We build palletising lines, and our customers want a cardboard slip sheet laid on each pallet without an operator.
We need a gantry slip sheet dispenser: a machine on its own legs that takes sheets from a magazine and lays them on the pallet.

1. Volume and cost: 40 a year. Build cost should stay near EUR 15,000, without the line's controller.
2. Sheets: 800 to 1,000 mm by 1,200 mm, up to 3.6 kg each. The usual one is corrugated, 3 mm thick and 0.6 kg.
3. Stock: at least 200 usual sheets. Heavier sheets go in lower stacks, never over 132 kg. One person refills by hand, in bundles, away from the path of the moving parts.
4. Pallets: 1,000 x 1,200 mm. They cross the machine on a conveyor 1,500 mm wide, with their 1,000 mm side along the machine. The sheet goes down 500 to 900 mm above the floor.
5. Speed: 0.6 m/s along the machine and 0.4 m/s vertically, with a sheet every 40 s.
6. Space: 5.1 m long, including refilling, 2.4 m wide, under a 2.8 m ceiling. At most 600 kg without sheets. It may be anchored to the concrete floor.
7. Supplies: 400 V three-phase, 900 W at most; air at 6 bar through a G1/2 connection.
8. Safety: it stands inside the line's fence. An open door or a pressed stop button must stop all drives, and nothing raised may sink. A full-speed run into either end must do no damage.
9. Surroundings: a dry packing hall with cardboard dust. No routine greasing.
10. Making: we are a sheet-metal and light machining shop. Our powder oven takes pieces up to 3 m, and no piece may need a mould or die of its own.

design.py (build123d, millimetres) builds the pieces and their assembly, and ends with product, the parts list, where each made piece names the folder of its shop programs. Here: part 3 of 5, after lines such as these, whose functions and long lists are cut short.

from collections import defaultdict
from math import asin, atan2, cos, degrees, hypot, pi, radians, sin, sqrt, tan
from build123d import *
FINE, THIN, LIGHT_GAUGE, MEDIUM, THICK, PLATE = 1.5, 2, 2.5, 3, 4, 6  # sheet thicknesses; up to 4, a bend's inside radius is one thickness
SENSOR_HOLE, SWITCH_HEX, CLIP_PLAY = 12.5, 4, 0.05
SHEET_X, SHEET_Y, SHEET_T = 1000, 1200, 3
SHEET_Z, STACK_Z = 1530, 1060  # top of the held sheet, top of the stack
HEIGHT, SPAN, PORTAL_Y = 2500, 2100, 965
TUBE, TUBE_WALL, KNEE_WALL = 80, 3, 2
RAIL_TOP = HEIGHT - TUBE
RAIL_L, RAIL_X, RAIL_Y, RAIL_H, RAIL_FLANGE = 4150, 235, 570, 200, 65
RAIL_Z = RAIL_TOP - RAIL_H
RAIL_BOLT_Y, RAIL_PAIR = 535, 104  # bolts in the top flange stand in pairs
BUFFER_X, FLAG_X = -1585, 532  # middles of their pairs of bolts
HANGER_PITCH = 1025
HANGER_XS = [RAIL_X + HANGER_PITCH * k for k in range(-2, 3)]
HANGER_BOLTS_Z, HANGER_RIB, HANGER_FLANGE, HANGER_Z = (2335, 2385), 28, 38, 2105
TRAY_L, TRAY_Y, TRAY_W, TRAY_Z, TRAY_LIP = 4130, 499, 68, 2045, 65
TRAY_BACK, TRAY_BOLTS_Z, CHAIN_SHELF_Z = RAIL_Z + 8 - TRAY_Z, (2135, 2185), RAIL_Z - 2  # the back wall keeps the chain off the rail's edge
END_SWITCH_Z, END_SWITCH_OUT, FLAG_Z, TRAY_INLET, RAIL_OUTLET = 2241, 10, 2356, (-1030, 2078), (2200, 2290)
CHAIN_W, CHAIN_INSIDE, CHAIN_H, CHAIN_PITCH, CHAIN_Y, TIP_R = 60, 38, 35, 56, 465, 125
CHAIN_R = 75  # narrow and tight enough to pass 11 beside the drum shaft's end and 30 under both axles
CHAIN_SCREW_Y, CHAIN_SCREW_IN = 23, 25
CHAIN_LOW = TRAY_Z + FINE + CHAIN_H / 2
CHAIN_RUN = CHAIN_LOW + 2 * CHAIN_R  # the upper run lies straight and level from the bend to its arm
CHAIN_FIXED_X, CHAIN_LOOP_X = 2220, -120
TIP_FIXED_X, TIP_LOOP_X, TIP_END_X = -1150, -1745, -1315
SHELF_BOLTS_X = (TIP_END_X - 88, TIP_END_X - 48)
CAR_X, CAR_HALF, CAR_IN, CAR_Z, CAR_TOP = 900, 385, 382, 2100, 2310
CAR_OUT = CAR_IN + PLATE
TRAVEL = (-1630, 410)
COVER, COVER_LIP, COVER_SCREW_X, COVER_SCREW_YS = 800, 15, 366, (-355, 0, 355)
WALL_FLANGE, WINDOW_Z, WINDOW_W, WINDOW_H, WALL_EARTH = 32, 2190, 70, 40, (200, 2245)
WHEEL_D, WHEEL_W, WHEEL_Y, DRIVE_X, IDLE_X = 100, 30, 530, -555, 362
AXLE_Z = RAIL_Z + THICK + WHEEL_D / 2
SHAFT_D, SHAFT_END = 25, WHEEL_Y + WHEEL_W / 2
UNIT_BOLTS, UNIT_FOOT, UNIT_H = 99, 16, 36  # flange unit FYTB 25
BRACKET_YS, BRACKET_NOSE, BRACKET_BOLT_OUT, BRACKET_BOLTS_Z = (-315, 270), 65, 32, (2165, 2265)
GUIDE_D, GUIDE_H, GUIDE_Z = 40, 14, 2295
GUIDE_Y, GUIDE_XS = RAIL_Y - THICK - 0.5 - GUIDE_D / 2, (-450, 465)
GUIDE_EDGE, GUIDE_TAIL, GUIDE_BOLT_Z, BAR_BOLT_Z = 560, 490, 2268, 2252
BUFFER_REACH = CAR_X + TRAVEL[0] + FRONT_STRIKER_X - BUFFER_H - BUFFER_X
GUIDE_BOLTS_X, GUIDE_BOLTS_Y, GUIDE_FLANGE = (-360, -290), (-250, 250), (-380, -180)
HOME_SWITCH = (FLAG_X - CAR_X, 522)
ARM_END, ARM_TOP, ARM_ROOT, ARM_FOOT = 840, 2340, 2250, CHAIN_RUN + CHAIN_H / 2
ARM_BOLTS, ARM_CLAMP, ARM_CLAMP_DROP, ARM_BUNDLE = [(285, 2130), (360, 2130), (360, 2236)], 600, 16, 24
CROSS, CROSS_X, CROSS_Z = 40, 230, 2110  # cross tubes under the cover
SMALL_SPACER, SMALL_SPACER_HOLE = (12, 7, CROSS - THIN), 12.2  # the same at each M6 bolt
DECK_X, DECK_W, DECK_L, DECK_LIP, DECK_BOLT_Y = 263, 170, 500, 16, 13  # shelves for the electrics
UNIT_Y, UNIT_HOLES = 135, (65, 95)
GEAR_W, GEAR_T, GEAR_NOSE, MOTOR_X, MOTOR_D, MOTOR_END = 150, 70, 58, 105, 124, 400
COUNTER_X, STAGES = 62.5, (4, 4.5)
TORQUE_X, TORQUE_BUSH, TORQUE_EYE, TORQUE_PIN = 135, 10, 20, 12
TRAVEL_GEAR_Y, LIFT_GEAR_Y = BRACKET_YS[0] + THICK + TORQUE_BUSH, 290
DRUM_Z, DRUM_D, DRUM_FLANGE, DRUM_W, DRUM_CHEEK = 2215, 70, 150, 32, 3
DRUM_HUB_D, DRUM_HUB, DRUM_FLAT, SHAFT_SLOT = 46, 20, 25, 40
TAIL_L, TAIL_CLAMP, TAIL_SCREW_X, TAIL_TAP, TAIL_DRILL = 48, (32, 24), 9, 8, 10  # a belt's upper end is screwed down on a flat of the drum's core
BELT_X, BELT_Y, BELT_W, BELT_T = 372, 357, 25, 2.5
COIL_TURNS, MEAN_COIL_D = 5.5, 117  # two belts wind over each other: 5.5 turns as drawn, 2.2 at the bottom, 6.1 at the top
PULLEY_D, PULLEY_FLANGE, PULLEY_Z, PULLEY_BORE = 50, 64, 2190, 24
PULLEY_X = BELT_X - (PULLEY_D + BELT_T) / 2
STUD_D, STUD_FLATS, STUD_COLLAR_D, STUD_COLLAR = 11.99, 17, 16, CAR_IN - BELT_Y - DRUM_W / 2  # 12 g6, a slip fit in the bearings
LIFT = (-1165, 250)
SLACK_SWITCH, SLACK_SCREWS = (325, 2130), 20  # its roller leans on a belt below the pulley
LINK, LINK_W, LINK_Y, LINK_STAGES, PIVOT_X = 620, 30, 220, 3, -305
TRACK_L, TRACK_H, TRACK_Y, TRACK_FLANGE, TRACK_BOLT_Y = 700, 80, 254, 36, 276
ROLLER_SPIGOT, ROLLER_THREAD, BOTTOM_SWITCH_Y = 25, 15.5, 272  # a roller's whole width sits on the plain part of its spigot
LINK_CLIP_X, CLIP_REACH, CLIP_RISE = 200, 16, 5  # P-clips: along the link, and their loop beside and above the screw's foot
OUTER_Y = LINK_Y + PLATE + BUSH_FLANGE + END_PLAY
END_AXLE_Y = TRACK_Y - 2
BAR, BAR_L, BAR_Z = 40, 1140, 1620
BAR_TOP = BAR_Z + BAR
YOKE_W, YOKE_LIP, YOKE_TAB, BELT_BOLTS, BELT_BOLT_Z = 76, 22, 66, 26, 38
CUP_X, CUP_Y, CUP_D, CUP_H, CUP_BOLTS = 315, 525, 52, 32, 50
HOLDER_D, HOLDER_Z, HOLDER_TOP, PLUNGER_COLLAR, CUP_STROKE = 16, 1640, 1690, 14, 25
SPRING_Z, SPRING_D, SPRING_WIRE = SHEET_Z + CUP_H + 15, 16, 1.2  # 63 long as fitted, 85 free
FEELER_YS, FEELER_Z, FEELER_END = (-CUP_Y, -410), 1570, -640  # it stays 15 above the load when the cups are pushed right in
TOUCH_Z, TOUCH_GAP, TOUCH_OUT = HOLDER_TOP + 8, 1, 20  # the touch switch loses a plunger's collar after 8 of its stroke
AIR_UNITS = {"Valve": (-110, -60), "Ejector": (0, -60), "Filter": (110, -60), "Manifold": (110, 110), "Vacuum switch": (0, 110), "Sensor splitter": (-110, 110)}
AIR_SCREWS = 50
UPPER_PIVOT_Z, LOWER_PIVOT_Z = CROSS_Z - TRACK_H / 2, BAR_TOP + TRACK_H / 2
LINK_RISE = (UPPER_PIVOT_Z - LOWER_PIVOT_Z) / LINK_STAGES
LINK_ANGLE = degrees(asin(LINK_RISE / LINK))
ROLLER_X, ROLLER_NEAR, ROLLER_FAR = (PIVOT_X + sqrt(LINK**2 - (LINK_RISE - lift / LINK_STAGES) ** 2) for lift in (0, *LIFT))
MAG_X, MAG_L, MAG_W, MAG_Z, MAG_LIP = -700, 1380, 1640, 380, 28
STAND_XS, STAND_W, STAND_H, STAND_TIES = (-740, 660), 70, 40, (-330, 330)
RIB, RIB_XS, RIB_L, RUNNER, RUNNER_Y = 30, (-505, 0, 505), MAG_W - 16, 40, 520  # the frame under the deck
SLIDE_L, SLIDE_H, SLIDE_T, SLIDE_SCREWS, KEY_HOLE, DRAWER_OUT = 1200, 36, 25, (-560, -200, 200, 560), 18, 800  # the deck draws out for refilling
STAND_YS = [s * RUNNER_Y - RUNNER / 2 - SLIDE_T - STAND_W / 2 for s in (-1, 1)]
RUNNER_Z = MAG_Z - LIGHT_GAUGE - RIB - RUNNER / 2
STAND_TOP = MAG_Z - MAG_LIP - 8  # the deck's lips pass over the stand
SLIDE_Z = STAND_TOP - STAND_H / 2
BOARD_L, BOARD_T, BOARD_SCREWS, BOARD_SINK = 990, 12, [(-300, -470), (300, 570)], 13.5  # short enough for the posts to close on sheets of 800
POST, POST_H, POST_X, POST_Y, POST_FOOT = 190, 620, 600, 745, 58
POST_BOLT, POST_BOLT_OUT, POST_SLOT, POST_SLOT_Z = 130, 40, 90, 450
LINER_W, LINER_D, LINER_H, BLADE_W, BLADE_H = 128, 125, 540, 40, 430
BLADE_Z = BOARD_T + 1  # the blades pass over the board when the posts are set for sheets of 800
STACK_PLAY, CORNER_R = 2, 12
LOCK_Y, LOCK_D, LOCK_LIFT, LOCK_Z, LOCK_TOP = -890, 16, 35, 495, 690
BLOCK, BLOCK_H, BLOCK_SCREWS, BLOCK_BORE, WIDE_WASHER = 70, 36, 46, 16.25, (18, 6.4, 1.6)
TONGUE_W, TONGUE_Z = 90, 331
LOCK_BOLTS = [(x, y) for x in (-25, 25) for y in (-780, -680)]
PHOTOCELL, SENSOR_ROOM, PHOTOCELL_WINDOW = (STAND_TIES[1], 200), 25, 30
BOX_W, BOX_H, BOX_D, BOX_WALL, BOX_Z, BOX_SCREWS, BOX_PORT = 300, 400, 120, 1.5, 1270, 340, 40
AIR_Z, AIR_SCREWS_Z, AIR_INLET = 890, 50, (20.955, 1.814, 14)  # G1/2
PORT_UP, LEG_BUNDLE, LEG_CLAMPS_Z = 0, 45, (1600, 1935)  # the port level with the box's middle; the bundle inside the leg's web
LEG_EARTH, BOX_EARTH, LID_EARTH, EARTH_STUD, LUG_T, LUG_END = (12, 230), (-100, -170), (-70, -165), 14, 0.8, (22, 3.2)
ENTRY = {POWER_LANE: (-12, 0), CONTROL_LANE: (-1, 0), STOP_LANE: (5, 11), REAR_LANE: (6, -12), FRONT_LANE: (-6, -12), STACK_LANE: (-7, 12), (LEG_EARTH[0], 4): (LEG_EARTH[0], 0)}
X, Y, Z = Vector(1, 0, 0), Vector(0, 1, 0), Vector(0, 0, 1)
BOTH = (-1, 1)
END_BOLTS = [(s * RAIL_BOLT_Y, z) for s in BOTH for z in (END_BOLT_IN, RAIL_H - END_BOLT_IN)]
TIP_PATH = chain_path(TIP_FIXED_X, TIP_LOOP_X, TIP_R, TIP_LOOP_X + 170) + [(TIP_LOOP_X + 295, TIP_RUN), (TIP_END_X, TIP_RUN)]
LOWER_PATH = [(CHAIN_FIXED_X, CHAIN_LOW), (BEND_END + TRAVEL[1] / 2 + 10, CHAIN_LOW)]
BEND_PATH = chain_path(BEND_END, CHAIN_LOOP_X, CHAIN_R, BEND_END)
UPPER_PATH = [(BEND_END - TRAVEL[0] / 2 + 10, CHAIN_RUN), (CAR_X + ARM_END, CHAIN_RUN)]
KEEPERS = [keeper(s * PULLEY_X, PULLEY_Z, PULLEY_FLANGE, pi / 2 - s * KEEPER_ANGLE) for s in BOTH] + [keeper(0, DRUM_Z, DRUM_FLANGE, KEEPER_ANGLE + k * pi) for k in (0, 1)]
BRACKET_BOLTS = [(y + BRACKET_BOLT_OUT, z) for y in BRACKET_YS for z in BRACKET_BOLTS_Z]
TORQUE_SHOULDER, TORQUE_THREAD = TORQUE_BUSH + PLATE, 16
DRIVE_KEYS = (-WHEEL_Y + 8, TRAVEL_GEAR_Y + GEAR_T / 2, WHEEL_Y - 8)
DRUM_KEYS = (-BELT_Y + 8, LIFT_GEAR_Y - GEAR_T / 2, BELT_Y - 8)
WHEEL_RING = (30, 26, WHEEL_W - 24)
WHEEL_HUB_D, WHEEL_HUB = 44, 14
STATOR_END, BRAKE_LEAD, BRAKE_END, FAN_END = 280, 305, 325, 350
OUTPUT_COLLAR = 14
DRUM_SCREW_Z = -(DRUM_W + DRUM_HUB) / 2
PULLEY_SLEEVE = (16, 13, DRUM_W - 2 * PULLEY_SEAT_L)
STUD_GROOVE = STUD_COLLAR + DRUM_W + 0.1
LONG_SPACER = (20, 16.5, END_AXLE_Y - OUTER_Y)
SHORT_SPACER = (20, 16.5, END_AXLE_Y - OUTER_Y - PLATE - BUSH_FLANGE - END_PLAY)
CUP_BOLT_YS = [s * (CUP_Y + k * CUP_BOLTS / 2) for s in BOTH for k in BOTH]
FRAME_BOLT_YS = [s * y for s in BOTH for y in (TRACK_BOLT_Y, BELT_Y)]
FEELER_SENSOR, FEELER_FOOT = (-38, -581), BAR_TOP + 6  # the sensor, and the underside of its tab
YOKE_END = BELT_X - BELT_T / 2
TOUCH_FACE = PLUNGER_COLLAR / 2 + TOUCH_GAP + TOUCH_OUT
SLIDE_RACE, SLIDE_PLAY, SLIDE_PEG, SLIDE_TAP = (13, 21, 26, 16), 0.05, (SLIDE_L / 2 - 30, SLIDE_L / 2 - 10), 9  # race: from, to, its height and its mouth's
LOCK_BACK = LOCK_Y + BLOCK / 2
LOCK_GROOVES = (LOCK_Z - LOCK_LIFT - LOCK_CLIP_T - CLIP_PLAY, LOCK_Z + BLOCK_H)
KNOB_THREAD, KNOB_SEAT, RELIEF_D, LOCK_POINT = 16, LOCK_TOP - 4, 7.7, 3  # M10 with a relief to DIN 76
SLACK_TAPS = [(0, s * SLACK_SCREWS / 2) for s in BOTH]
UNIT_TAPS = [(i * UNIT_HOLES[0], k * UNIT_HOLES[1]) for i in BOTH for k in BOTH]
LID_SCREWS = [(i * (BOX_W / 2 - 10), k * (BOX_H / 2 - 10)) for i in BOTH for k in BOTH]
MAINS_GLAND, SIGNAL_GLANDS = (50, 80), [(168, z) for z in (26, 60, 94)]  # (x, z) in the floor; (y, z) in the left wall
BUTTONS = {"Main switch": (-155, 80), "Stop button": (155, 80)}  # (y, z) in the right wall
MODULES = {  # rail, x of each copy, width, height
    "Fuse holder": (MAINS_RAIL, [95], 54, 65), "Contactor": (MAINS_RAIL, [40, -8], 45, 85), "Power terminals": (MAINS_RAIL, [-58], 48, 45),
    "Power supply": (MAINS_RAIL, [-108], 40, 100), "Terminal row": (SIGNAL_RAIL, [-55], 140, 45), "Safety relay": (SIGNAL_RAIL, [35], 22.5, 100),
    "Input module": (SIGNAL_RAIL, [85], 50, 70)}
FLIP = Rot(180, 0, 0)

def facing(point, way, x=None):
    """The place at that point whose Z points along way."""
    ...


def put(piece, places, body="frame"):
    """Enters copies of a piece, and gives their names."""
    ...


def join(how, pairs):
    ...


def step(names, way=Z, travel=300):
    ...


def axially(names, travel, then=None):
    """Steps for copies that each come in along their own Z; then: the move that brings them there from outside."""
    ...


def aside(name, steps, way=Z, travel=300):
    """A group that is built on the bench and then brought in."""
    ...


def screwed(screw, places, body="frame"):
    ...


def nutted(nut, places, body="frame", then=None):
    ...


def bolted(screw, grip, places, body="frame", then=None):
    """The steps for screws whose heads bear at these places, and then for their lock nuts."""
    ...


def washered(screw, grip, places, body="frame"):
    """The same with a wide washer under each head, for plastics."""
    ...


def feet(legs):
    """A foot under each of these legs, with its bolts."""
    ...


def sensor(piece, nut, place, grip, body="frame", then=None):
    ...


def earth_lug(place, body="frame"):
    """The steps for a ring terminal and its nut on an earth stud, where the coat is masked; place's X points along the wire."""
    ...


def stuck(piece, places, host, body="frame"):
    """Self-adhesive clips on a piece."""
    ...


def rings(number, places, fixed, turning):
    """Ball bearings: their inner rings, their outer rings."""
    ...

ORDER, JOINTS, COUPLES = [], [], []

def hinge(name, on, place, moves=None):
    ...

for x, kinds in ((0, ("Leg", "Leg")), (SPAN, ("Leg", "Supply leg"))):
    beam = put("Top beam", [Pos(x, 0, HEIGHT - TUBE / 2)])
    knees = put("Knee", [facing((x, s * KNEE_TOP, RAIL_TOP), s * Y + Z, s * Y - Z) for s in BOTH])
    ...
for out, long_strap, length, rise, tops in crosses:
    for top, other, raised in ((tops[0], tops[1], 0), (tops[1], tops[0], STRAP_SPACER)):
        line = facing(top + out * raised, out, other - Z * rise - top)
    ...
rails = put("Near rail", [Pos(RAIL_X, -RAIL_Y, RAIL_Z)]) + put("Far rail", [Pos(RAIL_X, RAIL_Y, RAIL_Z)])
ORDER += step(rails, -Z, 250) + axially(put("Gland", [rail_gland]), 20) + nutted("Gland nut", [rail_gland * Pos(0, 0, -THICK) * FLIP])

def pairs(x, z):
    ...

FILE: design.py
def buffers(x, way):
    """A bracket with its buffer in each rail, facing that way along the rails."""
    steps, pads = [], []
    for s in BOTH:
        place = Pos(x, s * RAIL_BOLT_Y, RAIL_TOP - THICK) * Rot(0, 0, 90 - 90 * way)
        bracket = put("Left buffer bracket" if s == way else "Right buffer bracket", [place])
        seat = facing((x + way * BUFFER_REACH, s * WHEEL_Y, AXLE_Z), way * X)
        pads += put("Buffer", [seat])
        built = step(bracket) + axially(pads[-1:], 30) + nutted("Lock nut M8", [seat * Pos(0, 0, -THICK) * FLIP])
        if s > 0:
            built += sensor("End switch", "Sensor nut M12", Pos(0, 0, END_SWITCH_Z - AXLE_Z) * seat, THICK)
        steps += aside(bracket[0].lower(), built, -s * Y, 150)
    return steps, pads


ORDER += step(put("Clamp spacer", pairs(0, RAIL_TOP) + pairs(SPAN, RAIL_TOP)), Z, 100)
ORDER += step(put("Clamp plate", [Pos(x, s * RAIL_BOLT_Y, HEIGHT) for x in (0, SPAN) for s in BOTH]), Z, 50)
steps, rear_buffers = buffers(SPAN, -1)
ORDER += steps + bolted("Bolt M12x110", PLATE + TUBE + THICK, pairs(0, HEIGHT + PLATE)) + bolted("Bolt M12x110", PLATE + TUBE + 2 * THICK, pairs(SPAN, HEIGHT + PLATE))
for s in BOTH:
    ORDER += step(put("Home flag", [Pos(FLAG_X, s * RAIL_BOLT_Y, RAIL_TOP - THICK) * Rot(0, 0, 90 - 90 * s)]), -s * Y, 100)
ORDER += bolted("Cap screw M8x16", THICK + THIN, pairs(FLAG_X, RAIL_TOP))


def hangers(xs, grip):
    places = [Pos(x, s * RAIL_Y, RAIL_Z) * Rot(0, 0, 90 - 90 * s) for s in BOTH for x in xs]
    kinds = ["End hanger" if s * (x - RAIL_X) == HANGER_XS[-1] - RAIL_X else "Hanger" for s in BOTH for x in xs]
    names = [put(kind, [place])[0] for kind, place in zip(kinds, places)]
    steps = step(names[:len(xs)], -Y, 100) + step(names[len(xs):], Y, 100)
    return steps + bolted("Bolt M8x20", grip, [place * facing((0, MEDIUM, z - RAIL_Z), Y) for place in places for z in HANGER_BOLTS_Z])


ORDER += hangers(HANGER_XS[1:-1], MEDIUM + THICK)

# Carriage: a welded box
CAR = Pos(CAR_X, 0, 0)
sides = put("Side plate", [CAR * Pos(0, s * (CAR_IN + PLATE / 2), 0) for s in BOTH], "carriage")
walls = put("Front wall", [CAR * Pos(-CAR_HALF, 0, 0)], "carriage") + put("Rear wall", [CAR * Pos(CAR_HALF, 0, 0) * Rot(0, 0, 180)], "carriage")
cross_tubes = put("Cross tube", [CAR * Pos(s * CROSS_X, 0, CROSS_Z + CROSS / 2) for s in BOTH], "carriage")
lug = put("Torque lug", [CAR * Pos(TORQUE_X, LIFT_GEAR_Y + TORQUE_BUSH + PLATE / 2, DRUM_Z)], "carriage")
join("weld", [(a, b) for a in walls + cross_tubes for b in sides] + [(lug[0], cross_tubes[1])])
cover_screws = [CAR * Pos(s * COVER_SCREW_X, y, CAR_TOP + THIN) for s in BOTH for y in COVER_SCREW_YS]
clinch_nuts = put("Clinch nut", [place * Pos(0, 0, -THIN - MEDIUM) * FLIP for place in cover_screws], "carriage")
join("press", [(nut, walls[k // 3]) for k, nut in enumerate(clinch_nuts)])
bench = step(sides) + step(cross_tubes) + step(lug) + step(walls[:1], -X, 100) + step(walls[1:], X, 100) + axially(clinch_nuts, 15)
for s in BOTH:
    bench += step(put("Grommet", [CAR * facing((s * CAR_HALF, 0, WINDOW_Z), -s * X)], "carriage"), s * X, 30)


def set_screw(hub, z, body, then=None):
    """A set screw through a hub onto its 25 shaft."""
    return axially(put("Set screw M6x8", [hub * facing((-SHAFT_D / 2 - 8, 0, z), -X)], body), 20, then)


def gear_motor(axis, place, shaft):
    """Its parts; the hollow shaft turns with the shaft's body."""
    motor, counter = place * Pos(MOTOR_X, 0, 0), place * Pos(COUNTER_X, 0, 0)
    parts = put("Gear case", [place], "carriage") + put("Gear output", [place], shaft) + put("Countershaft", [counter], f"{axis} countershaft")
    parts += put("Motor rotor", [motor], f"{axis} rotor") + [put(piece, [motor], "carriage")[0] for piece in ("Motor stator", "Motor brake", "Encoder", "Fan cowl")]
    hinge(f"{axis} countershaft", "carriage", counter * Pos(0, 0, GEAR_T / 2))
    hinge(f"{axis} rotor", "carriage", motor * Pos(0, 0, STATOR_END / 2))
    COUPLES.append({"follows": f"{axis} countershaft", "drive": shaft, "ratio": -STAGES[0], "between": [parts[2], parts[1]], "unit": True})
    COUPLES.append({"follows": f"{axis} rotor", "drive": f"{axis} countershaft", "ratio": -STAGES[1], "between": [parts[3], parts[2]], "unit": True})
    return parts


def torque_arm(place):
    """The steps for a rubber bush in a plate's eye, and for the shoulder screw that goes through it into the gear case."""
    at = place * Pos(TORQUE_X, 0, 0) * FLIP
    bush, screw = put("Torque bush", [at], "carriage"), put("Shoulder screw", [at * Pos(0, 0, TORQUE_SHOULDER)], "carriage")
    return step(bush, Plane(place).z_dir, 20), axially(screw, TORQUE_SHOULDER + TORQUE_THREAD + 2)


def flange_unit(place, t, shaft):
    """On a plate of thickness t: the steps for its bolts, the names of the unit's parts, and the steps for its nuts and set screw."""
    insert = facing(place.position, Plane(place).z_dir, -Z)
    unit = put("Flange housing", [place], "carriage") + put("Flange insert", [insert], shaft)
    holes = [place * Pos(s * UNIT_BOLTS / 2, 0, 0) for s in BOTH]
    bolts = screwed("Bolt M10x35", [hole * Pos(0, 0, -t) * FLIP for hole in holes], "carriage")
    return bolts, unit, nutted("Lock nut M10", [hole * Pos(0, 0, UNIT_FOOT) for hole in holes], "carriage") + set_screw(insert, UNIT_H - 4.5, shaft)


# Hoist: the shaft is built up with its gear motor and drums, and lowered into the side plates' slots; its bearings go on from outside
DRUM_AXIS = CAR * facing((0, 0, DRUM_Z), -Y)
hoist_units = [flange_unit(CAR * facing((0, s * CAR_OUT, DRUM_Z), s * Y), PLATE, "drum shaft") for s in BOTH]
bench += hoist_units[0][0] + hoist_units[1][0]
lift_place = CAR * facing((0, LIFT_GEAR_Y, DRUM_Z), -Y)
lift_motor = gear_motor("lift", lift_place, "drum shaft")
drum_places = [CAR * facing((0, s * BELT_Y, DRUM_Z), s * Y) for s in BOTH]
drums = put("Drum", drum_places, "drum shaft")
shaft_place = DRUM_AXIS * FLIP
drum_shaft, keys = put("Drum shaft", [shaft_place], "drum shaft"), put("Key", [shaft_place * Pos(0, 0, y) for y in DRUM_KEYS], "drum shaft")
torque_bush, torque_screw = torque_arm(lift_place)
steps = step(drum_shaft) + step(keys[1:2], X, 20) + step(lift_motor, Y, 640) + set_screw(lift_place, GEAR_T + OUTPUT_COLLAR / 2, "drum shaft") + step(keys[::2], X, 20)
for s, drum, place in zip(BOTH, drums, drum_places):
    steps += step([drum], s * Y, 120) + set_screw(place, DRUM_SCREW_Z, "drum shaft")
    steps += axially(put("Drum spacer", [place * Pos(0, 0, DRUM_W / 2)], "drum shaft"), 60)
bench += torque_bush + aside("hoist", steps)
for s, (_, unit, fixing) in zip(BOTH, hoist_units):
    bench += step(unit, s * Y, 60) + fixing
flats = [place * facing((0, s * DRUM_FLAT, 0), s * Y) for place in drum_places for s in BOTH]
bench += torque_screw + axially(put("Belt tail", flats, "drum shaft"), 60) + axially(put("Tail clamp", [flat * Pos(0, 0, BELT_T) for flat in flats], "drum shaft"), 60)
bench += axially(put("Button screw M5x12", [flat * Pos(s * TAIL_SCREW_X, 0, BELT_T + MEDIUM) for flat in flats for s in BOTH], "drum shaft"), 60)
hinge("drum shaft", "carriage", DRUM_AXIS)

# Travel: the drive shaft is built up with its gear motor, brackets and wheels, and bolted to the front wall
DRIVE_AXIS = CAR * facing((DRIVE_X, 0, AXLE_Z), Y, -Z)
travel_place = DRIVE_AXIS * Pos(0, 0, TRAVEL_GEAR_Y)
drive_shaft, keys = put("Drive shaft", [DRIVE_AXIS], "drive shaft"), put("Key", [DRIVE_AXIS * Pos(0, 0, y) for y in DRIVE_KEYS], "drive shaft")
travel_motor = gear_motor("travel", travel_place, "drive shaft")
steps = step(drive_shaft) + step(keys[1:2], -Z, 20) + step(travel_motor, -Y, 700) + set_screw(travel_place, GEAR_T + OUTPUT_COLLAR / 2, "drive shaft")
torque_bush, torque_screw = torque_arm(travel_place)
for s, y in zip(BOTH, BRACKET_YS):
    bracket = put("Bearing bracket", [CAR * Pos(DRIVE_X, y, AXLE_Z)], "carriage")
    bolts, unit, fixing = flange_unit(CAR * facing((DRIVE_X, y + THICK * (s > 0), AXLE_Z), s * Y), THICK, "drive shaft")
    steps += aside(bracket[0].lower(), step(bracket) + bolts + torque_bush * (s < 0), s * Y, 320) + step(unit, s * Y, 300) + fixing
wheel_places = [DRIVE_AXIS * Pos(0, 0, s * WHEEL_Y) * Rot(90 - 90 * s, 0, 0) for s in BOTH]
drive_wheels = put("Drive wheel", wheel_places, "drive shaft")
steps += torque_screw + step(keys[::2], -Z, 20) + axially(drive_wheels, 60)
for place in wheel_places:
    steps += set_screw(place, -(WHEEL_W + WHEEL_HUB) / 2, "drive shaft")
bench += aside("drive axle", steps, -X, 200)
bench += bolted("Bolt M8x20", MEDIUM + THICK, [CAR * facing((MEDIUM - CAR_HALF, y, z), X) for y, z in BRACKET_BOLTS], "carriage")
hinge("drive shaft", "carriage", DRIVE_AXIS)
COUPLES.append({"follows": "drive shaft", "drive": "travel", "between": [drive_wheels[1], rails[1]], "friction": True})

# Guide rollers, chain arm and home switch
roller_brackets = [put(f"{side} roller bracket", [CAR * Pos(0, s * CAR_OUT, GUIDE_Z)], "carriage")[0] for s, side in zip(BOTH, ("Near", "Far"))]
for s, bracket in zip(BOTH, roller_brackets):
    bench += step([bracket], Z, 100)
    bench += bolted("Bolt M8x20", THICK + PLATE, [CAR * facing((x, s * (CAR_OUT + THICK), GUIDE_BOLT_Z), s * Y) for x in GUIDE_BOLTS_X], "carriage")
roller_bar = put("Roller bar", [CAR * Pos(CAR_HALF, 0, GUIDE_Z)], "carriage")
bench += step(roller_bar, X, 100) + bolted("Bolt M8x20", THICK + MEDIUM, [CAR * facing((CAR_HALF + THICK, y, BAR_BOLT_Z), X) for y in GUIDE_BOLTS_Y], "carriage")
for k, place in enumerate([CAR * Pos(x, s * GUIDE_Y, GUIDE_Z - THICK) for x in GUIDE_XS for s in BOTH], 1):
    bench += step(put("Guide stud", [place], "carriage") + put("Guide roller", [place], f"guide roller {k}"), -Z, 40)
    bench += nutted("Lock nut M10", [place * Pos(0, 0, THICK)], "carriage")
    hinge(f"guide roller {k}", "carriage", place * Pos(0, 0, -2 - GUIDE_H / 2))
bench += sensor("Home switch", "Sensor nut M12", CAR * Pos(HOME_SWITCH[0], -HOME_SWITCH[1], GUIDE_Z), THICK, "carriage")
bench += step(put("Chain arm", [CAR * Pos(0, CAR_OUT, 0)], "carriage"), X, 300)
bench += bolted("Bolt M8x20", THICK + PLATE, [CAR * facing((x, CAR_OUT + THICK, z), Y) for x, z in ARM_BOLTS], "carriage")
arm_clamp = CAR * facing((ARM_CLAMP, CAR_OUT, CHAIN_RUN - ARM_CLAMP_DROP), -Y, Z)
bench += axially(put("Arm clamp", [arm_clamp], "carriage"), 30) + screwed("Bolt M6x20", [arm_clamp * Pos(0, 0, -THICK) * FLIP], "carriage")

# Belt pulleys, each on two bearings with a sleeve between them; the stud slips in
CORNERS = [(i, k) for i in BOTH for k in BOTH]
for n, (i, k) in enumerate(CORNERS, 1):
    place, body = CAR * facing((i * PULLEY_X, k * CAR_IN, PULLEY_Z), -k * Y), f"belt pulley {n}"
    middle = place * Pos(0, 0, STUD_COLLAR + DRUM_W / 2)
    stud, pulley = put("Pulley stud", [place], "carriage"), put("Belt pulley", [middle], body)
    inner, outer = rings(6001, [middle * Pos(0, 0, z) for z in (-DRUM_W / 2, DRUM_W / 2 - 8)], "carriage", body)
    join("press", [(ring, pulley[0]) for ring in outer])
    steps = step(pulley) + step([inner[0], outer[0]], k * Y, 20) + axially(put("Pulley sleeve", [middle * Pos(0, 0, -PULLEY_SLEEVE[2] / 2)], "carriage"), 30)
    steps += step([inner[1], outer[1]], -k * Y, 20) + step(stud, k * Y, 60)
    steps += step(put("Clip 10", [place * Pos(0, 0, STUD_GROOVE)], "carriage"), -X, 30)
    bench += [{"group": body, "steps": steps}, {"put": ["@" + body], "path": [[0, -k * 36, 0], [-i * 50, 0, 0], [0, 0, 170]]}]
    bench += nutted("Lock nut M10", [place * Pos(0, 0, -PLATE) * FLIP], "carriage")
    hinge(body, "carriage", middle)

# Keepers hold a slack belt on its pulley and its drum, and a switch on a belt of each drum tells of the slack
keepers = [[CAR * facing((x, s * CAR_IN, z), -s * Y) for s in BOTH] for x, z in KEEPERS]
for places, i in zip(keepers, BOTH):
    way = Vector(-i * 80, 0, 150)
    bench += axially(put("Small spacer", places, "carriage"), 45, way)
    bench += axially(put("Cap screw M6x55", [place * Pos(0, 0, SMALL_SPACER[2]) for place in places], "carriage"), 60, way)
    bench += nutted("Lock nut M6", [place * Pos(0, 0, -PLATE) * FLIP for place in places], "carriage")
for places, way in zip(keepers[2:], (Z, -Z)):
    bench += step(put("Small spacer", places, "carriage"), way, 100)
    bench += bolted("Bolt M6x55", PLATE + SMALL_SPACER[2], [place * Pos(0, 0, -PLATE) * FLIP for place in places], "carriage", way * 100)
slack_places = [CAR * facing((-s * SLACK_SWITCH[0], s * CAR_IN, SLACK_SWITCH[1]), -s * Y, -s * X) for s in BOTH]
bench += step(put("Slack switch", slack_places, "carriage"), -Z, 80)
bench += screwed("Button screw M5x12", [place * Pos(*tap, -PLATE) * FLIP for place in slack_places for tap in SLACK_TAPS], "carriage")

# Electrics on two shelves: both inverters in front, the terminal box and the input and output block behind
shelves = [CAR * Pos(s * DECK_X, 0, CROSS_Z + CROSS) * Rot(0, 0, 90 - 90 * s) for s in BOTH]
fitted = [[("Inverter", shelves[0] * Pos(0, s * UNIT_Y, THIN) * Rot(0, 0, 180), UNIT_TAPS) for s in BOTH],
          [("Terminal box", shelves[1] * Pos(0, UNIT_Y, THIN), UNIT_TAPS), ("IO block", shelves[1] * Pos(UNIT_HOLES[0], -UNIT_Y, THIN), [(0, k * UNIT_HOLES[1]) for k in BOTH])]]
bench += step(put("Tube spacer", [CAR * Pos(i * CROSS_X, k * TRACK_BOLT_Y, CROSS_Z + THIN) for i, k in CORNERS], "carriage"), Z, 220)
bench += step(put("Small spacer", [CAR * Pos(i * CROSS_X, k * DECK_BOLT_Y, CROSS_Z + THIN) for i, k in CORNERS], "carriage"), Z, 220)

WALL_LUG = CAR * facing((MEDIUM - CAR_HALF, *WALL_EARTH), X, -Y)
bench += screwed("Bolt M6x20", [WALL_LUG * Pos(0, 0, -MEDIUM) * FLIP], "carriage") + earth_lug(WALL_LUG, "carriage")
SHELF_LUGS = [place * Pos(0, 0, THIN) * Rot(0, 0, turn) for place, turn in zip(shelves, (180, -90))]
for place, units, lug in zip(shelves, fitted, SHELF_LUGS):
    shelf = put("Shelf", [place], "carriage")
    steps = step(shelf) + step([put(piece, [at], "carriage")[0] for piece, at, _ in units], Z, 50)
    steps += screwed("Locking screw M5x10", [at * Pos(*tap, -THIN) * FLIP for _, at, taps in units for tap in taps], "carriage")
    steps += screwed("Bolt M6x20", [lug * Pos(0, 0, -THIN) * FLIP], "carriage") + earth_lug(lug, "carriage")
    bench += aside(shelf[0].lower(), steps, Z, 200)
    bench += bolted("Bolt M6x55", THIN + CROSS, [place * Pos(CROSS_X - DECK_X, s * DECK_BOLT_Y, -CROSS) * FLIP for s in BOTH], "carriage", Plane(place).x_dir * -50)

# Rear wheels on a fixed axle; the end screws clamp sleeves, inner rings and side plates. They go in with thread locker at 6 Nm: more would bow the plates
bench += step(put("Rear axle", [CAR * facing((IDLE_X, 0, AXLE_Z), Y)], "carriage"), -Y, 1000)
for s, rail, side in zip(BOTH, rails, ("near", "far")):
    hub, body = CAR * facing((IDLE_X, s * WHEEL_Y, AXLE_Z), s * Y, -Z), f"{side} rear wheel"
    bench += axially(put("Axle sleeve", [CAR * facing((IDLE_X, s * CAR_OUT, AXLE_Z), s * Y)], "carriage"), 170)
    wheel = put("Idle wheel", [hub], body)
    inner, outer = rings(6005, [hub * Pos(0, 0, z) for z in (-WHEEL_W / 2, WHEEL_W / 2 - 12)], "carriage", body)
    join("press", [(ring, wheel[0]) for ring in outer])
    steps = step(wheel) + step([inner[0], outer[0]], -s * Y, 20) + axially(put("Distance ring", [hub * Pos(0, 0, -WHEEL_RING[2] / 2)], "carriage"), 30)
    bench += aside(body, steps + step([inner[1], outer[1]], s * Y, 20), s * Y, 50)
    bench += axially(put("End washer", [hub * Pos(0, 0, WHEEL_W / 2)], "carriage"), 20) + screwed("Locking bolt M8x20", [hub * Pos(0, 0, WHEEL_W / 2 + 3)], "carriage")
    hinge(body, "carriage", hub)
    COUPLES.append({"follows": body, "drive": "travel", "between": [wheel[0], rail], "friction": True})

# The carriage rolls in at the open end; buffers, end members and the tray follow
ORDER += aside("carriage", bench, -X, 3700)
steps, front_buffers = buffers(BUFFER_X, 1)
ORDER += steps + bolted("Bolt M12x25", 2 * THICK, pairs(BUFFER_X, RAIL_TOP))
ends = [Pos(RAIL_X + s * RAIL_L / 2, 0, RAIL_Z) * Rot(0, 0, 90 + 90 * s) for s in BOTH]
for s, place in zip(BOTH, ends):
    ORDER += step(put("End member", [place]), s * X, 100)
ORDER += hangers([HANGER_XS[0], HANGER_XS[-1]], MEDIUM + THICK + THIN)
ORDER += bolted("Bolt M8x20", THIN, [place * facing((0, y, z), -X) for place in ends for y, z in END_BOLTS])
trays = [put(f"{kind} tray", [Pos(RAIL_X + shift, TRAY_Y, TRAY_Z)])[0] for kind, shift in (("Front", 0), ("Middle", 0), ("Middle", HANGER_PITCH), ("Rear", 0))]
tray_studs = [facing((x, TRAY_Y - FINE, z), Y) for x in HANGER_XS for z in TRAY_BOLTS_Z]
for tray, places in reversed(list(zip(trays, (tray_studs[:3], tray_studs[3:5], tray_studs[5:7], tray_studs[7:])))):
    studs = put("Clinch stud", places)
    join("press", [(stud, tray) for stud in studs])
    ORDER += [{"group": tray.lower(), "steps": step([tray]) + step(studs, -Y, 20)}, {"put": ["@" + tray.lower()], "path": [[0, -18, 0], [0, 0, -130]]}]
    ORDER += nutted("Lock nut M6", [place * Pos(0, 0, FINE + MEDIUM) for place in places])
ORDER += step(put("Chain shelf", [Pos(TIP_END_X, TRAY_Y - FINE, CHAIN_SHELF_Z)]), -Y, 120)
ORDER += bolted("Button screw M6x12", 2 * FINE, [facing((x, TRAY_Y - 2 * FINE, TRAY_BOLTS_Z[1]), -Y) for x in SHELF_BOLTS_X])
tray_gland = facing((TRAY_INLET[0], TRAY_Y, TRAY_INLET[1]), Y)
ORDER += axially(put("Gland", [tray_gland]), 20) + nutted("Gland nut", [tray_gland * Pos(0, 0, -FINE) * FLIP])
FRONT_LEAD_X, STACK_LEAD_Z, LEAD_CLIPS_X = 25, TRAY_INLET[1] - 20, (150, 700)
for tray, start in zip(trays[1:], HANGER_XS[1:]):
    levels = [TRAY_INLET[1]] + [STACK_LEAD_Z] * (start >= RAIL_X)
    ORDER += stuck("Lead clip", [facing((start + x, TRAY_Y, z), Y) for z in levels for x in LEAD_CLIPS_X], tray)
ORDER += stuck("Lead clip", [facing((FRONT_LEAD_X, PORTAL_Y - THICK, z), -Y, Z) for z in (300, 1100, 1900)], "Leg-2")
CHAIN_PLACE = Pos(0, CHAIN_Y, 0)
chain = [put(f"Chain {part}", [CHAIN_PLACE], body)[0] for part, body in (("lower run", "frame"), ("bend", "chain bend"), ("upper run", "carriage"))]
ORDER += [{"put": chain, "in_place": "threaded"}, {"put": put("Tip chain", [CHAIN_PLACE]), "in_place": "threaded"}]
for (x, z), above, below, body in ((LOWER_PATH[0], 0, FINE, "frame"), (TIP_PATH[0], 0, FINE, "frame"), (TIP_PATH[-1], 0, FINE, "frame"), (UPPER_PATH[-1], THICK, 0, "carriage")):
    heads = [CHAIN_PLACE * Pos(x - CHAIN_SCREW_IN, s * CHAIN_SCREW_Y, z + CHAIN_H / 2 + above) for s in BOTH]
    ORDER += bolted("Cap screw M6x50", above + CHAIN_H + below, heads, body, X * 100 if above else None)
JOINTS.append({"name": "chain bend", "type": "slide", "on": "frame", "moves": "chain bend", "at": [CHAIN_LOOP_X, CHAIN_Y, CHAIN_LOW], "axis": [1, 0, 0], "lifts_off": True})
COUPLES.append({"follows": "chain bend", "drive": "travel", "ratio": 0.5, "cable": True})


# Scissors: three welded inner frames on bushes, and three outer frames clamped to the axles
def pivot(across, level):
    """A pin's place: across 0 is the fixed side and 1 the rolling side; level 0 is the top and 3 the bottom."""
    return CAR * facing((PIVOT_X + across * (ROLLER_X - PIVOT_X), 0, UPPER_PIVOT_Z - level * LINK_RISE), Y)


def both_ends(place, y):
    return [place * Rot(90 - 90 * s, 0, 0) * Pos(0, 0, y) for s in BOTH]


def stage(k):
    """The middle of the link that the hose follows in stage k; its X points along the hose."""
    way = (-1) ** k
    return CAR * Pos((PIVOT_X + ROLLER_X) / 2, 0, UPPER_PIVOT_Z - (k + 0.5) * LINK_RISE) * Rot(0, way * LINK_ANGLE, 0) * Rot(0, 0, 90 - 90 * way)


def p_clips(k, y, outward, body):
    """Two clips on the inner or outer face of both links of a stage, with their loops uppermost."""
    places = [stage(k) * facing((x, s * y, 0), s * outward * Y, -s * outward * X) for s in BOTH for x in (-LINK_CLIP_X, LINK_CLIP_X)]
    return axially(put("P-clip", places, body), 15) + screwed("Button screw M5x6", [place * Pos(0, 0, 1) for place in places], body)


lift = []
for k in range(LINK_STAGES):
    body, slope = f"inner frame {k + 1}", pivot(0.5, k + 0.5) * Rot(0, 0, LINK_ANGLE)
    links = put("Inner link", both_ends(slope, LINK_Y + PLATE / 2), body)
    ties = put("Link tie", [slope * Pos(s * LINK / 4, 0, 0) for s in BOTH], body)
    bushes = put("Bush", [end for n in range(3) for end in both_ends(pivot(n / 2, k + n / 2), LINK_Y + PLATE)], body)
    join("weld", [(tie, link) for tie in ties for link in links])
    join("press", [(bush, links[n % 2]) for n, bush in enumerate(bushes)])
    lift += aside(body, step(ties) + axially(links, 30) + axially(bushes, 20) + (p_clips(k, LINK_Y, -1, body) if k != 1 else []), -Z, 100)
for k in range(LINK_STAGES):
    body, slope = f"outer frame {k + 1}", pivot(0.5, k + 0.5) * Rot(0, 0, 180 * (k == 2) - LINK_ANGLE)
    pins = [pivot(1 - n / 2, k + n / 2) for n in range(3)]
    free = [pins.pop(-k // 2)] if k != 1 else []
    links = put("End link" if free else "Outer link", both_ends(slope, OUTER_Y + PLATE / 2), body)
    lift += axially(put("Link axle", pins, body), 520) + axially(links, 40)
    lift += nutted("Lock nut M10", [end for pin in pins for end in both_ends(pin, OUTER_Y + PLATE)], body)
    if not free:
        lift += p_clips(k, OUTER_Y + PLATE, 1, body)
    for pin in free:
        bushes = put("Bush", both_ends(pin, OUTER_Y + PLATE), body)
        join("press", zip(bushes, links))
        lift += axially(bushes, 20)
    hinge(f"scissor side {k + 1}", f"outer frame {k}" if k else "carriage", pivot(0, k), f"inner frame {k + 1}")
    hinge(f"scissor cross {k + 1}", f"inner frame {k + 1}", pivot(0.5, k + 0.5), body)

# Each pair of tracks takes a fixed axle and an axle with two rollers
tracks, rollers = {}, {}
for level, holder, rolling, spacers in ((0, "carriage", "outer frame 1", ("Long", "Short")), (LINK_STAGES, "head", "inner frame 3", ("Short", "Long"))):
    for across, body, size in zip((0, 1), (holder, rolling), spacers):
        pin = pivot(across, level)
        lift += axially(put("Roller axle" if across else "End axle", [pin], body), 570)
        lift += axially(put(f"{size} spacer", both_ends(pin, END_AXLE_Y - (LONG_SPACER if size == "Long" else SHORT_SPACER)[2]), body), 60)
    lift += axially(put("Washer M10", both_ends(pivot(0, level), END_AXLE_Y), holder), 30)
    for side, end in zip(("near", "far"), both_ends(pivot(1, level), END_AXLE_Y)):
        name = f"{side} {'lower' if level else 'upper'} roller"
        inner, outer = rings(6200, [end], rolling, name)
        rollers[holder] = outer[0]
        lift += axially(inner + outer, 30) + axially(put("Washer M10", [end * Pos(0, 0, 9)], rolling), 30) + nutted("Lock nut M10", [end * Pos(0, 0, 11)], rolling)
        hinge(name, rolling, end * Pos(0, 0, 4.5))
    tracks[holder] = put("Track", [CAR * Pos(0, s * TRACK_Y, UPPER_PIVOT_Z - level * LINK_RISE) * Rot(90 - 90 * s, 0, 0) for s in BOTH], holder)
    lift += step(tracks[holder][:1], -Y, 50) + step(tracks[holder][1:], Y, 50) + nutted("Lock nut M10", both_ends(pivot(0, level), TRACK_Y + MEDIUM), holder)
LOOPS = [{"between": bodies, "at": tuple(pivot(*pin).position), "axis": [0, 1, 0]}
         for bodies, pin in ((["inner frame 1", "outer frame 2"], (1, 1)), (["inner frame 2", "outer frame 3"], (1, 2)), (["head", "outer frame 3"], (0, 3)))]
LOOPS += [{"between": bodies, "at": tuple(pivot(*pin).position), "axis": [0, 1, 0], "type": "slot", "along": [1, 0, 0]}
          for bodies, pin in ((["carriage", "far upper roller"], (1, 0)), (["head", "far lower roller"], (1, 3)))]

# Top stop; the top switch sees a screw head 30 before the pads meet, the bottom switch a roller's nut 14 before the slot ends
pad_places = [CAR * Pos(0, s * TRACK_BOLT_Y, BAR_TOP + TRACK_H) for s in BOTH]
top_pads = put("Top pad", pad_places, "head")
lift += axially(top_pads, 30)
for s, place in zip(BOTH, pad_places):
    lift += nutted("Lock nut M8", [place * Pos(0, 0, -MEDIUM) * FLIP], "head", s * Y * 60)
lift += bolted("Bolt M8x20", MEDIUM, [CAR * Pos(-CROSS_X, -TRACK_BOLT_Y, BAR_TOP + TRACK_H)], "head")
lift += sensor("Top switch", "Sensor nut M8", CAR * facing((-CROSS_X, -TRACK_BOLT_Y, CROSS_Z - TRACK_H), -Z), MEDIUM, "carriage")
lift += sensor("Bottom switch", "Sensor nut M8", CAR * facing((ROLLER_NEAR, -BOTTOM_SWITCH_Y, CROSS_Z - MEDIUM), -Z), MEDIUM, "carriage", -Y * 60)

# Head; its bolts bear on aluminium, and are tightened to half the usual torque
HOSE_LANE, HOSE_CLIP_Y = 175, 335
for s in BOTH:
    beam = put("Head beam", [CAR * Pos(s * CROSS_X, 0, BAR_Z + BAR / 2)], "head")
    spacers = put("Tube spacer", [CAR * Pos(s * CROSS_X, y, BAR_Z + THIN) for y in FRAME_BOLT_YS], "head")
    spacers += put("Small spacer", [CAR * Pos(s * CROSS_X, y, BAR_Z + THIN) for y in CUP_BOLT_YS], "head")
    spacers += put("Small spacer", [CAR * facing((CROSS_X + BAR / 2 - THIN, y, BAR_Z + BAR / 2), -X) for y in FEELER_YS if s > 0], "head")
    lift += aside(beam[0].lower(), step(beam) + axially(spacers, 50), -Z, 60)
pan = put("Head pan", [CAR * Pos(0, 0, BAR_Z - THIN)], "head")
steps = step(pan) + step([put(piece, [CAR * Pos(*at, BAR_Z)], "head")[0] for piece, at in AIR_UNITS.items()], Z, 60)
steps += screwed("Locking screw M5x10", [CAR * Pos(x, y + s * AIR_SCREWS / 2, BAR_Z - THIN) * FLIP for x, y in AIR_UNITS.values() for s in BOTH], "head")
steps += stuck("Hose clip", [CAR * Pos(i * HOSE_LANE, k * HOSE_CLIP_Y, BAR_Z) * Rot(0, 0, 90) for i, k in CORNERS], pan[0], "head")
lift += aside("pan", steps, -Z, 100)
for s in BOTH:
    lift += step(put("Belt yoke", [CAR * Pos(0, s * BELT_Y, BAR_TOP)], "head"), Z, 100)
    lift += bolted("Bolt M8x55", THIN + BAR + MEDIUM, [CAR * Pos(i * CROSS_X, s * TRACK_BOLT_Y, BAR_Z - THIN) * FLIP for i in BOTH], "head", s * Y * 60)
    lift += bolted("Bolt M8x55", THIN + BAR + MEDIUM, [CAR * Pos(i * CROSS_X, s * BELT_Y, BAR_Z - THIN) * FLIP for i in BOTH], "head")
lift += step(put("Feeler bracket", [CAR * Pos(CROSS_X - BAR / 2, 0, 0)], "head"), -Y, 260)
lift += bolted("Bolt M6x55", PLATE + BAR, [CAR * facing((CROSS_X + BAR / 2, y, BAR_Z + BAR / 2), X) for y in FEELER_YS], "head")
lift += sensor("Photocell", "Sensor nut M12", CAR * facing((CROSS_X - BAR / 2 + FEELER_SENSOR[0], FEELER_SENSOR[1], FEELER_FOOT), -Z), PLATE, "head")
lift += step(put("Cup plate", [CAR * Pos(i * CROSS_X, k * CUP_Y, BAR_TOP) * Rot(0, 0, 90 - 90 * i) for i, k in CORNERS], "head"), Z, 60)
lift += bolted("Bolt M6x55", PLATE + BAR, [CAR * Pos(s * CROSS_X, y, BAR_TOP + PLATE) for s in BOTH for y in CUP_BOLT_YS], "head")
STOPS, SPRINGS = [], []
for n, (i, k) in enumerate(CORNERS, 1):
    place, body = CAR * Pos(i * CUP_X, k * CUP_Y, 0), f"cup {n}"
    holder = put("Holder sleeve", [place], "head") + put("Holder plunger", [place], body) + put("Holder spring", [place * Pos(0, 0, SPRING_Z)], "head")
    cup = put("Suction cup", [place * Pos(0, 0, SHEET_Z)], body)
    lift, seat = lift + step(holder, -Z, 80), place * Pos(0, 0, BAR_TOP + PLATE)
    if (i, k) == (1, -1):
        lift += step(put("Touch bracket", [seat], "head"), Z, 60)
        seat *= Pos(0, 0, THIN)
    lift += axially(put("Holder nut", [seat], "head"), 50) + step(cup, -Z, 30)
    ends = [tuple((place * Pos(0, 0, z)).position) for z in (HOLDER_Z, SPRING_Z)]
    JOINTS.append({"name": body, "type": "slide", "on": "head", "moves": body, "at": tuple((place * Pos(0, 0, BAR_TOP)).position), "axis": [0, 0, 1], "range": [0, CUP_STROKE]})
    STOPS += [{"joint": body, "at": at, "between": [holder[1], holder[0]]} for at in (0, CUP_STROKE)]
    SPRINGS.append({"copy": holder[2], "from": ["head", ends[0]], "to": [body, ends[1]]})
touch = CAR * facing((CUP_X - TOUCH_FACE, -CUP_Y, TOUCH_Z), X)  # the switch is screwed through its nut from outside
lift += step(put("Sensor nut M8", [touch], "head"), Z, 40) + step(put("Touch switch", [touch * Pos(0, 0, -THIN - SWITCH_HEX)], "head"), -X, 50)
ORDER += aside("lift", lift, -Z, 400)
ORDER += bolted("Bolt M8x55", CROSS + MEDIUM, [CAR * Pos(i * CROSS_X, k * TRACK_BOLT_Y, CROSS_Z + CROSS) for i, k in CORNERS], "carriage")
for i, k in CORNERS:
    tab = CAR * facing((i * YOKE_END, k * BELT_Y, BAR_TOP + BELT_BOLT_Z), i * X, i * Y)
    ORDER += axially(put("Belt end", [tab], "head"), 30) + axially(put("Belt clamp", [tab * Pos(0, 0, BELT_T)], "head"), 30)
    ORDER += bolted("Bolt M6x20", PLATE + BELT_T + MEDIUM, [tab * Pos(0, s * BELT_BOLTS / 2, BELT_T + PLATE) for s in BOTH], "head", Z * 100)
ORDER += step(put("Cover", [CAR * Pos(0, 0, CAR_TOP)], "carriage"), Z, 300) + screwed("Locking screw M6x12", cover_screws, "carriage")

# Connection box and air unit
BOX, AIR = (facing((SPAN, PORTAL_Y, z), Y, -X) for z in (BOX_Z, AIR_Z))
box = put("Connection box", [BOX])
ORDER += axially(box, 150) + bolted("Cap screw M6x16", BOX_WALL + THICK, [BOX * Pos(0, s * BOX_SCREWS / 2, BOX_WALL) for s in BOTH])
BOX_LUG, LID_LUG = BOX * Pos(*BOX_EARTH, BOX_WALL), BOX * facing((*LID_EARTH, BOX_D), -Z, X)
LEG_LUG = BOX * facing((*LEG_EARTH, -THICK), -Z, -Y)
entry = put("Cable entry", [BOX * Pos(0, PORT_UP, BOX_WALL)])
join("press", [(entry[0], box[0])])
ORDER += axially(entry, 30) + earth_lug(BOX_LUG)
ORDER += screwed("Bolt M6x20", [BOX * Pos(*LEG_EARTH, 0)]) + earth_lug(LEG_LUG)
leg_clamps = [facing((SPAN, PORTAL_Y - THICK, z), -Y, -X) for z in LEG_CLAMPS_Z]
ORDER += axially(put("Leg clamp", leg_clamps), 60) + screwed("Bolt M6x20", [place * Pos(0, 0, -THICK) * FLIP for place in leg_clamps])
modules = [name for piece, (y, xs, *_) in MODULES.items() for name in put(piece, [BOX * Pos(x, y, 9) for x in xs])]
join("snap", [(module, box[0]) for module in modules])
glands = [BOX * facing((MAINS_GLAND[0], -BOX_H / 2, MAINS_GLAND[1]), -Y)] + [BOX * facing((-BOX_W / 2, y, z), -X) for y, z in SIGNAL_GLANDS]
buttons = [BOX * facing((BOX_W / 2, y, z), X) for y, z in BUTTONS.values()]
ORDER += axially(put("Gland", glands), 20) + nutted("Gland nut", [gland * Pos(0, 0, -BOX_WALL) * FLIP for gland in glands])
ORDER += axially([put(piece, [place])[0] for piece, place in zip(BUTTONS, buttons)], 50) + axially(put("Button nut", [button * Pos(0, 0, -BOX_WALL) * FLIP for button in buttons]), 45)
ORDER += axially(modules, 130) + aside("lid", step(put("Box lid", [BOX * Pos(0, 0, BOX_D)])) + earth_lug(LID_LUG), Y, 100)
ORDER += screwed("Locking screw M5x10", [BOX * Pos(*at, BOX_D + BOX_WALL) for at in LID_SCREWS])
ORDER += axially(put("Air regulator", [AIR]), 100) + screwed("Cap screw M6x16", [AIR * Pos(0, s * AIR_SCREWS_Z / 2, -THICK) * FLIP for s in BOTH])

# Magazine: a welded stand, and on two slides a deck that draws out under the overhang's tip when the lock pin is lifted
MAG = Pos(MAG_X, 0, 0)
stand_places = [MAG * Pos(x, y, 0) * Rot(0, 0, 90 * s) for s, x in zip(BOTH, STAND_XS) for y in STAND_YS]
stand_legs = put("Stand leg", stand_places)
stand_beams = put("Stand beam", [MAG * Pos(0, y, SLIDE_Z) for y in STAND_YS])
stand_ties = put("Stand tie", [MAG * Pos(x, 0, SLIDE_Z - STAND_H) for x in STAND_TIES])
tongue = put("Tongue", [MAG * Pos(0, LOCK_Y, TONGUE_Z)])
join("weld", [(leg, stand_beams[k % 2]) for k, leg in enumerate(stand_legs)] + [(a, b) for a in stand_ties for b in stand_beams] + [(tongue[0], stand_beams[0])])
stand_feet, foot_bolts = feet(stand_places)
steps = step(stand_beams) + step(stand_ties, -Z, 60) + step(stand_legs[:2], -X, 80) + step(stand_legs[2:], X, 80) + step(tongue, -Y, 50) + step(stand_feet, -Z, 150) + foot_bolts
slide_places = [MAG * Pos(0, y + STAND_W / 2, SLIDE_Z) for y in STAND_YS]
slide_rails, slide_members = put("Slide rail", slide_places), put("Slide member", slide_places, "drawer")
steps += [s for slide in zip(slide_rails, slide_members) for s in step(slide, Y, 60)]
steps += axially(put("Locking screw M6x8", [place * facing((x, -THIN, 0), -Y) for place in slide_places for x in SLIDE_SCREWS]), STAND_W + 10)
lower_block = put("Lower block", [MAG * Pos(0, LOCK_Y, TONGUE_Z + PLATE) * Rot(0, 0, 90)])
steps += step(lower_block, Z, 60) + washered("Bolt M6x55", BLOCK_H + PLATE, [MAG * Pos(0, LOCK_Y + s * BLOCK_SCREWS / 2, TONGUE_Z + PLATE + BLOCK_H) for s in BOTH])
PHOTOCELL_Z = STAND_TOP - 2 * STAND_H + THIN
steps += sensor("Photocell", "Sensor nut M12", MAG * Pos(*PHOTOCELL, PHOTOCELL_Z), THIN)
ORDER += aside("stand", steps, -X, 1500)
t = LIGHT_GAUGE
deck = put("Deck", [MAG * Pos(0, 0, MAG_Z)], "drawer")
ribs = put("Deck rib", [MAG * Pos(x, 0, MAG_Z - t - RIB / 2) for x in RIB_XS], "drawer")
runners = put("Runner", [MAG * Pos(0, s * RUNNER_Y, RUNNER_Z) for s in BOTH], "drawer")
join("weld", [(rib, other) for rib in ribs for other in deck + runners])
steps = step(deck) + step(ribs, -Z, 60) + step(runners, -Z, 60)
for (i, k), turn in zip(CORNERS, (0, 270, 90, 180)):
    steps += step(put("Post", [MAG * Pos(i * POST_X, k * POST_Y, MAG_Z) * Rot(0, 0, turn)], "drawer"), Z, 100)
    side = MAG * facing((i * (POST_X - POST_BOLT), k * (POST_Y + POST_BOLT_OUT), MAG_Z + t), Z, i * X)
    foot = MAG * facing((i * (POST_X + POST_BOLT_OUT), k * (POST_Y - POST_BOLT), MAG_Z + t), Z, -k * Y)
    steps += nutted("Slot nut", [facing(place.position - Z * 2 * t, -Z) for place in (side, foot)], "drawer")
    steps += axially(put("Clamp lever", [side, foot], "drawer"), 30)
    back, lever = k * (SHEET_Y / 2 + STACK_PLAY), MAG * facing((i * POST_X, k * (POST_Y - POST_SLOT), MAG_Z + POST_SLOT_Z), i * X, -Z)
    liner = put("Liner", [MAG * Pos(i * (POST_X - t - LINER_W / 2), back, MAG_Z) * Rot(0, 0, 90 - 90 * k)], "drawer")
    blade = put("Blade", [MAG * Pos(i * (SHEET_X / 2 + STACK_PLAY), back - k * BLADE_W / 2, MAG_Z + BLADE_Z) * Rot(0, 0, -90 * i)], "drawer")
    nut = put("Weld nut M8", [lever * Pos(0, 0, -t - FINE) * FLIP], "drawer")
    join("weld", [(blade[0], liner[0]), (nut[0], liner[0])])
    steps += aside(liner[0].lower(), step(liner) + step(blade, -k * Y, 60) + axially(nut, 20), Z, 650) + axially(put("Clamp lever", [lever], "drawer"), 30)
steps += step(put("Lock bracket", [MAG * Pos(0, LOCK_BACK, MAG_Z)], "drawer"), Z, 50)
steps += bolted("Bolt M8x20", PLATE + t, [MAG * Pos(*at, MAG_Z + PLATE) for at in LOCK_BOLTS], "drawer")
LOCK = MAG * Pos(0, LOCK_Y, 0)
upper_block = put("Upper block", [LOCK * Pos(0, 0, LOCK_Z)], "drawer")
steps += step(upper_block, -Y, 80) + washered("Cap screw M6x90", BLOCK + PLATE, [LOCK * facing((s * BLOCK_SCREWS / 2, -BLOCK / 2, LOCK_Z + BLOCK_H / 2), -Y) for s in BOTH], "drawer")
steps += step(put("Lock pin", [LOCK], "lock pin"), Z, 200) + step(put("Knob", [LOCK * Pos(0, 0, KNOB_SEAT)], "lock pin"), Z, 30)
lock_clips = put("Clip 12", [LOCK * Pos(0, 0, z) for z in LOCK_GROOVES], "lock pin")
board, stack = put("Stack board", [MAG * Pos(0, 0, MAG_Z)], "drawer"), put("Stack", [MAG * Pos(0, 0, MAG_Z + BOARD_T)], "drawer")
steps += step(lock_clips, -X, 60) + step(board, Z, 700) + bolted("Countersunk screw M6x25", BOARD_T + t, [MAG * Pos(*at, MAG_Z + BOARD_T) for at in BOARD_SCREWS], "drawer")
join("rests", [(stack[0], board[0])])
ORDER += aside("deck", steps, Z, 100)
ORDER += axially(put("Locking screw M6x8", [place * facing((x, SLIDE_T + THIN, 0), Y) for place in slide_places for x in SLIDE_SCREWS], "drawer"), RUNNER + 10)
ORDER += step(stack, Z, 700) + step(put("Sheet", [CAR * Pos(0, 0, SHEET_Z - SHEET_T)], "head"), -Z, 100)

# The carriage only rests on the rails' lower flanges; their upper flanges keep it captive
JOINTS = [
    {"name": "travel", "type": "slide", "on": "frame", "moves": "carriage", "at": [CAR_X, 0, AXLE_Z], "axis": [1, 0, 0], "range": TRAVEL, "lifts_off": True},
    {"name": "lift", "type": "slide", "on": "carriage", "moves": "head", "at": [CAR_X, 0, LOWER_PIVOT_Z], "axis": [0, 0, 1], "range": LIFT},
    {"name": "drawer", "type": "slide", "on": "frame", "moves": "drawer", "at": [MAG_X, STAND_YS[0] + STAND_W / 2 + sum(SLIDE_RACE[:2]) / 2, SLIDE_Z], "axis": [-1, 0, 0], "range": [0, DRAWER_OUT], "after": {"lock pin": LOCK_LIFT}},
    {"name": "lock pin", "type": "slide", "on": "drawer", "moves": "lock pin", "at": [MAG_X, LOCK_Y, LOCK_Z], "axis": [0, 0, 1], "range": [0, LOCK_LIFT], "holds_by": "hand"},
] + JOINTS
# The belts' coils grow from 98 to 136 across as the head rises
COUPLES.append({"follows": "drum shaft", "drive": "lift", "ratio": -360 / (pi * MEAN_COIL_D), "cable": True})
STOPS += [
    {"joint": "travel", "at": TRAVEL[0], "between": [roller_brackets[0], front_buffers[0]]},
    {"joint": "travel", "at": TRAVEL[1], "between": [roller_bar[0], rear_buffers[0]]},
    {"joint": "lift", "at": LIFT[0], "between": [rollers["carriage"], tracks["carriage"][1]]},
    {"joint": "lift", "at": LIFT[1], "between": [top_pads[0], tracks["carriage"][0]]},
    *[{"joint": "drawer", "at": at, "between": [slide_members[0], slide_rails[0]]} for at in (0, DRAWER_OUT)],
    {"joint": "lock pin", "at": 0, "between": [lock_clips[1], upper_block[0]]},
    {"joint": "lock pin", "at": LOCK_LIFT, "between": [lock_clips[0], upper_block[0]]},
]


# ---- Belts; cables and hoses
POWER, SIGNAL, HOSE, EARTH, CHAIN = "black rubber", "#6f7072 plastic", "#2f6fb0 plastic", "#8fae2c plastic", "#454443 plastic"
WORLD = Location()


def routed(d, finish, *stretches):
    """A cable through corners, given as (body, place, points), and rounded at four diameters or at a radius given after the points."""
    corners = [(body, (place * Pos(*point)).position, max([4 * d, *radius])) for body, place, points, *radius in stretches for point in points]
    runs = [b[1] - a[1] for a, b in zip(corners, corners[1:])]
    backs = [0] + [corner[2] * tan(radians(a.get_angle(b)) / 2) for corner, a, b in zip(corners[1:], runs, runs[1:])] + [0]
    shares = [min(1, 0.99 * run.length / max(a + b, 1)) for run, a, b in zip(runs, backs, backs[1:])]
    through = []
    for k, (body, point, _) in enumerate(corners):
        ways = [run.normalized() for run in runs[max(k - 1, 0):k + 1]]
        back = backs[k] * min(shares[max(k - 1, 0):k + 1])
        through += [[body, tuple(point + way * s * back), tuple(way)] for s, way in zip(BOTH, ways)] if back > 0.2 else [[body, tuple(point), tuple(ways[0])]]
    return {"d": d, "finish": finish, "through": through}

def belt(i, y):
    """One strip of a flat lifting belt: from its tail on a flat of the drum and round it, off its top (front belt) or its underside (rear belt), over a pulley, down to its clamp."""
    r, wound = (PULLEY_D + BELT_T) / 2, DRUM_D / 2 + BELT_T + 2 * BELT_T * COIL_TURNS
    lean = asin((i * r + wound) / hypot(PULLEY_X, DRUM_Z - PULLEY_Z)) * i - atan2(DRUM_Z - PULLEY_Z, PULLEY_X)  # of the tangent to coil and pulley
    turns = [(i * lean - i * pi / 2 - 2 * pi * k / 8, wound - 2 * BELT_T * k / 8) for k in reversed(range(round(8 * COIL_TURNS) - 1))]
    coil = [["drum shaft", (CAR_X + radius * cos(a), y, DRUM_Z + radius * sin(a)), (-sin(a), 0, cos(a))] for a, radius in turns]
    tail, way = ["drum shaft", (CAR_X - i * TAIL_L / 2, y, DRUM_Z + i * (DRUM_FLAT + BELT_T / 2)), (-i * cos(pi / 6), 0, -i * sin(pi / 6))], Vector(coil[-1][2])
    over = [["carriage", (CAR_X + i * (PULLEY_X - r * sin(a)), y, PULLEY_Z + r * cos(a)), (i * cos(a), 0, sin(a))] for a in (lean, -pi / 6, -pi / 3, -pi / 2)]
    end = ["head", (CAR_X + i * BELT_X, y, BAR_TOP + BELT_BOLT_Z + 40), (0, 0, -1)]
    return {"d": BELT_T, "finish": POWER, "through": [tail, *coil, ["carriage", tuple(Vector(coil[-1][1]) + way * 40), tuple(way)], *over, end]}


def along(body, path, lane, radius=CHAIN_R):
    """A stretch in an energy chain."""
    return body, CHAIN_PLACE, [(x, lane, z) for x, z in path], radius - 1


def terminal(rail, x, z, way, reach=0):
    """Into a module on that rail, from above (way 1) or below, and a point so far before it."""
    return [(x, rail + way * (45 + out), z) for out in (0, reach)[:1 + bool(reach)]]


def out_of_the_box(cable, rail, x, z=25):
    """From a terminal in the connection box to that cable's hole in the entry."""
    way, (across, level) = -rail / abs(rail), ENTRY[cable]
    return [*terminal(rail, x, z, way), (x, PORT_UP + level, z), (x, PORT_UP + level, 95), (across, PORT_UP + level, 95)]


def up_the_leg(cable, *terminal):
    """Out of the connection box, up inside the leg, and out of it under the knee."""
    points, lane = out_of_the_box(cable, *terminal), cable[0]
    across, level, _ = points[-1]
    return ("frame", BOX, [*points, (across, level, -LEG_BUNDLE), (lane, level + 90, -LEG_BUNDLE)]), under_the_knee(lane)


def under_the_knee(lane):
    return "frame", WORLD, [(SPAN - lane, PORTAL_Y - LEG_BUNDLE, 1960), (SPAN - lane, 850 - lane, 2040)]


def into_the_tray(lane):
    """In at the tray's open end."""
    end = RAIL_X + RAIL_L / 2 + 50 - lane
    return "frame", WORLD, [(end, 660 - lane, CHAIN_LOW), (end, CHAIN_Y + lane, CHAIN_LOW)]


def through_the_chain(lane):
    """Through the energy chain, back along its arm, and in at the carriage's rear window."""
    turn, back = ARM_END + 55 + lane, CAR_OUT - ARM_BUNDLE - lane
    return [into_the_tray(lane), along("frame", LOWER_PATH, lane), along("chain bend", BEND_PATH, lane), along("carriage", UPPER_PATH, lane),
            ("carriage", CAR, [(turn, CHAIN_Y + lane, CHAIN_RUN), (turn, back, CHAIN_RUN), (ARM_CLAMP - 25, back, CHAIN_RUN), (470 - lane, back, WINDOW_Z), (460 - lane, lane, WINDOW_Z)])]
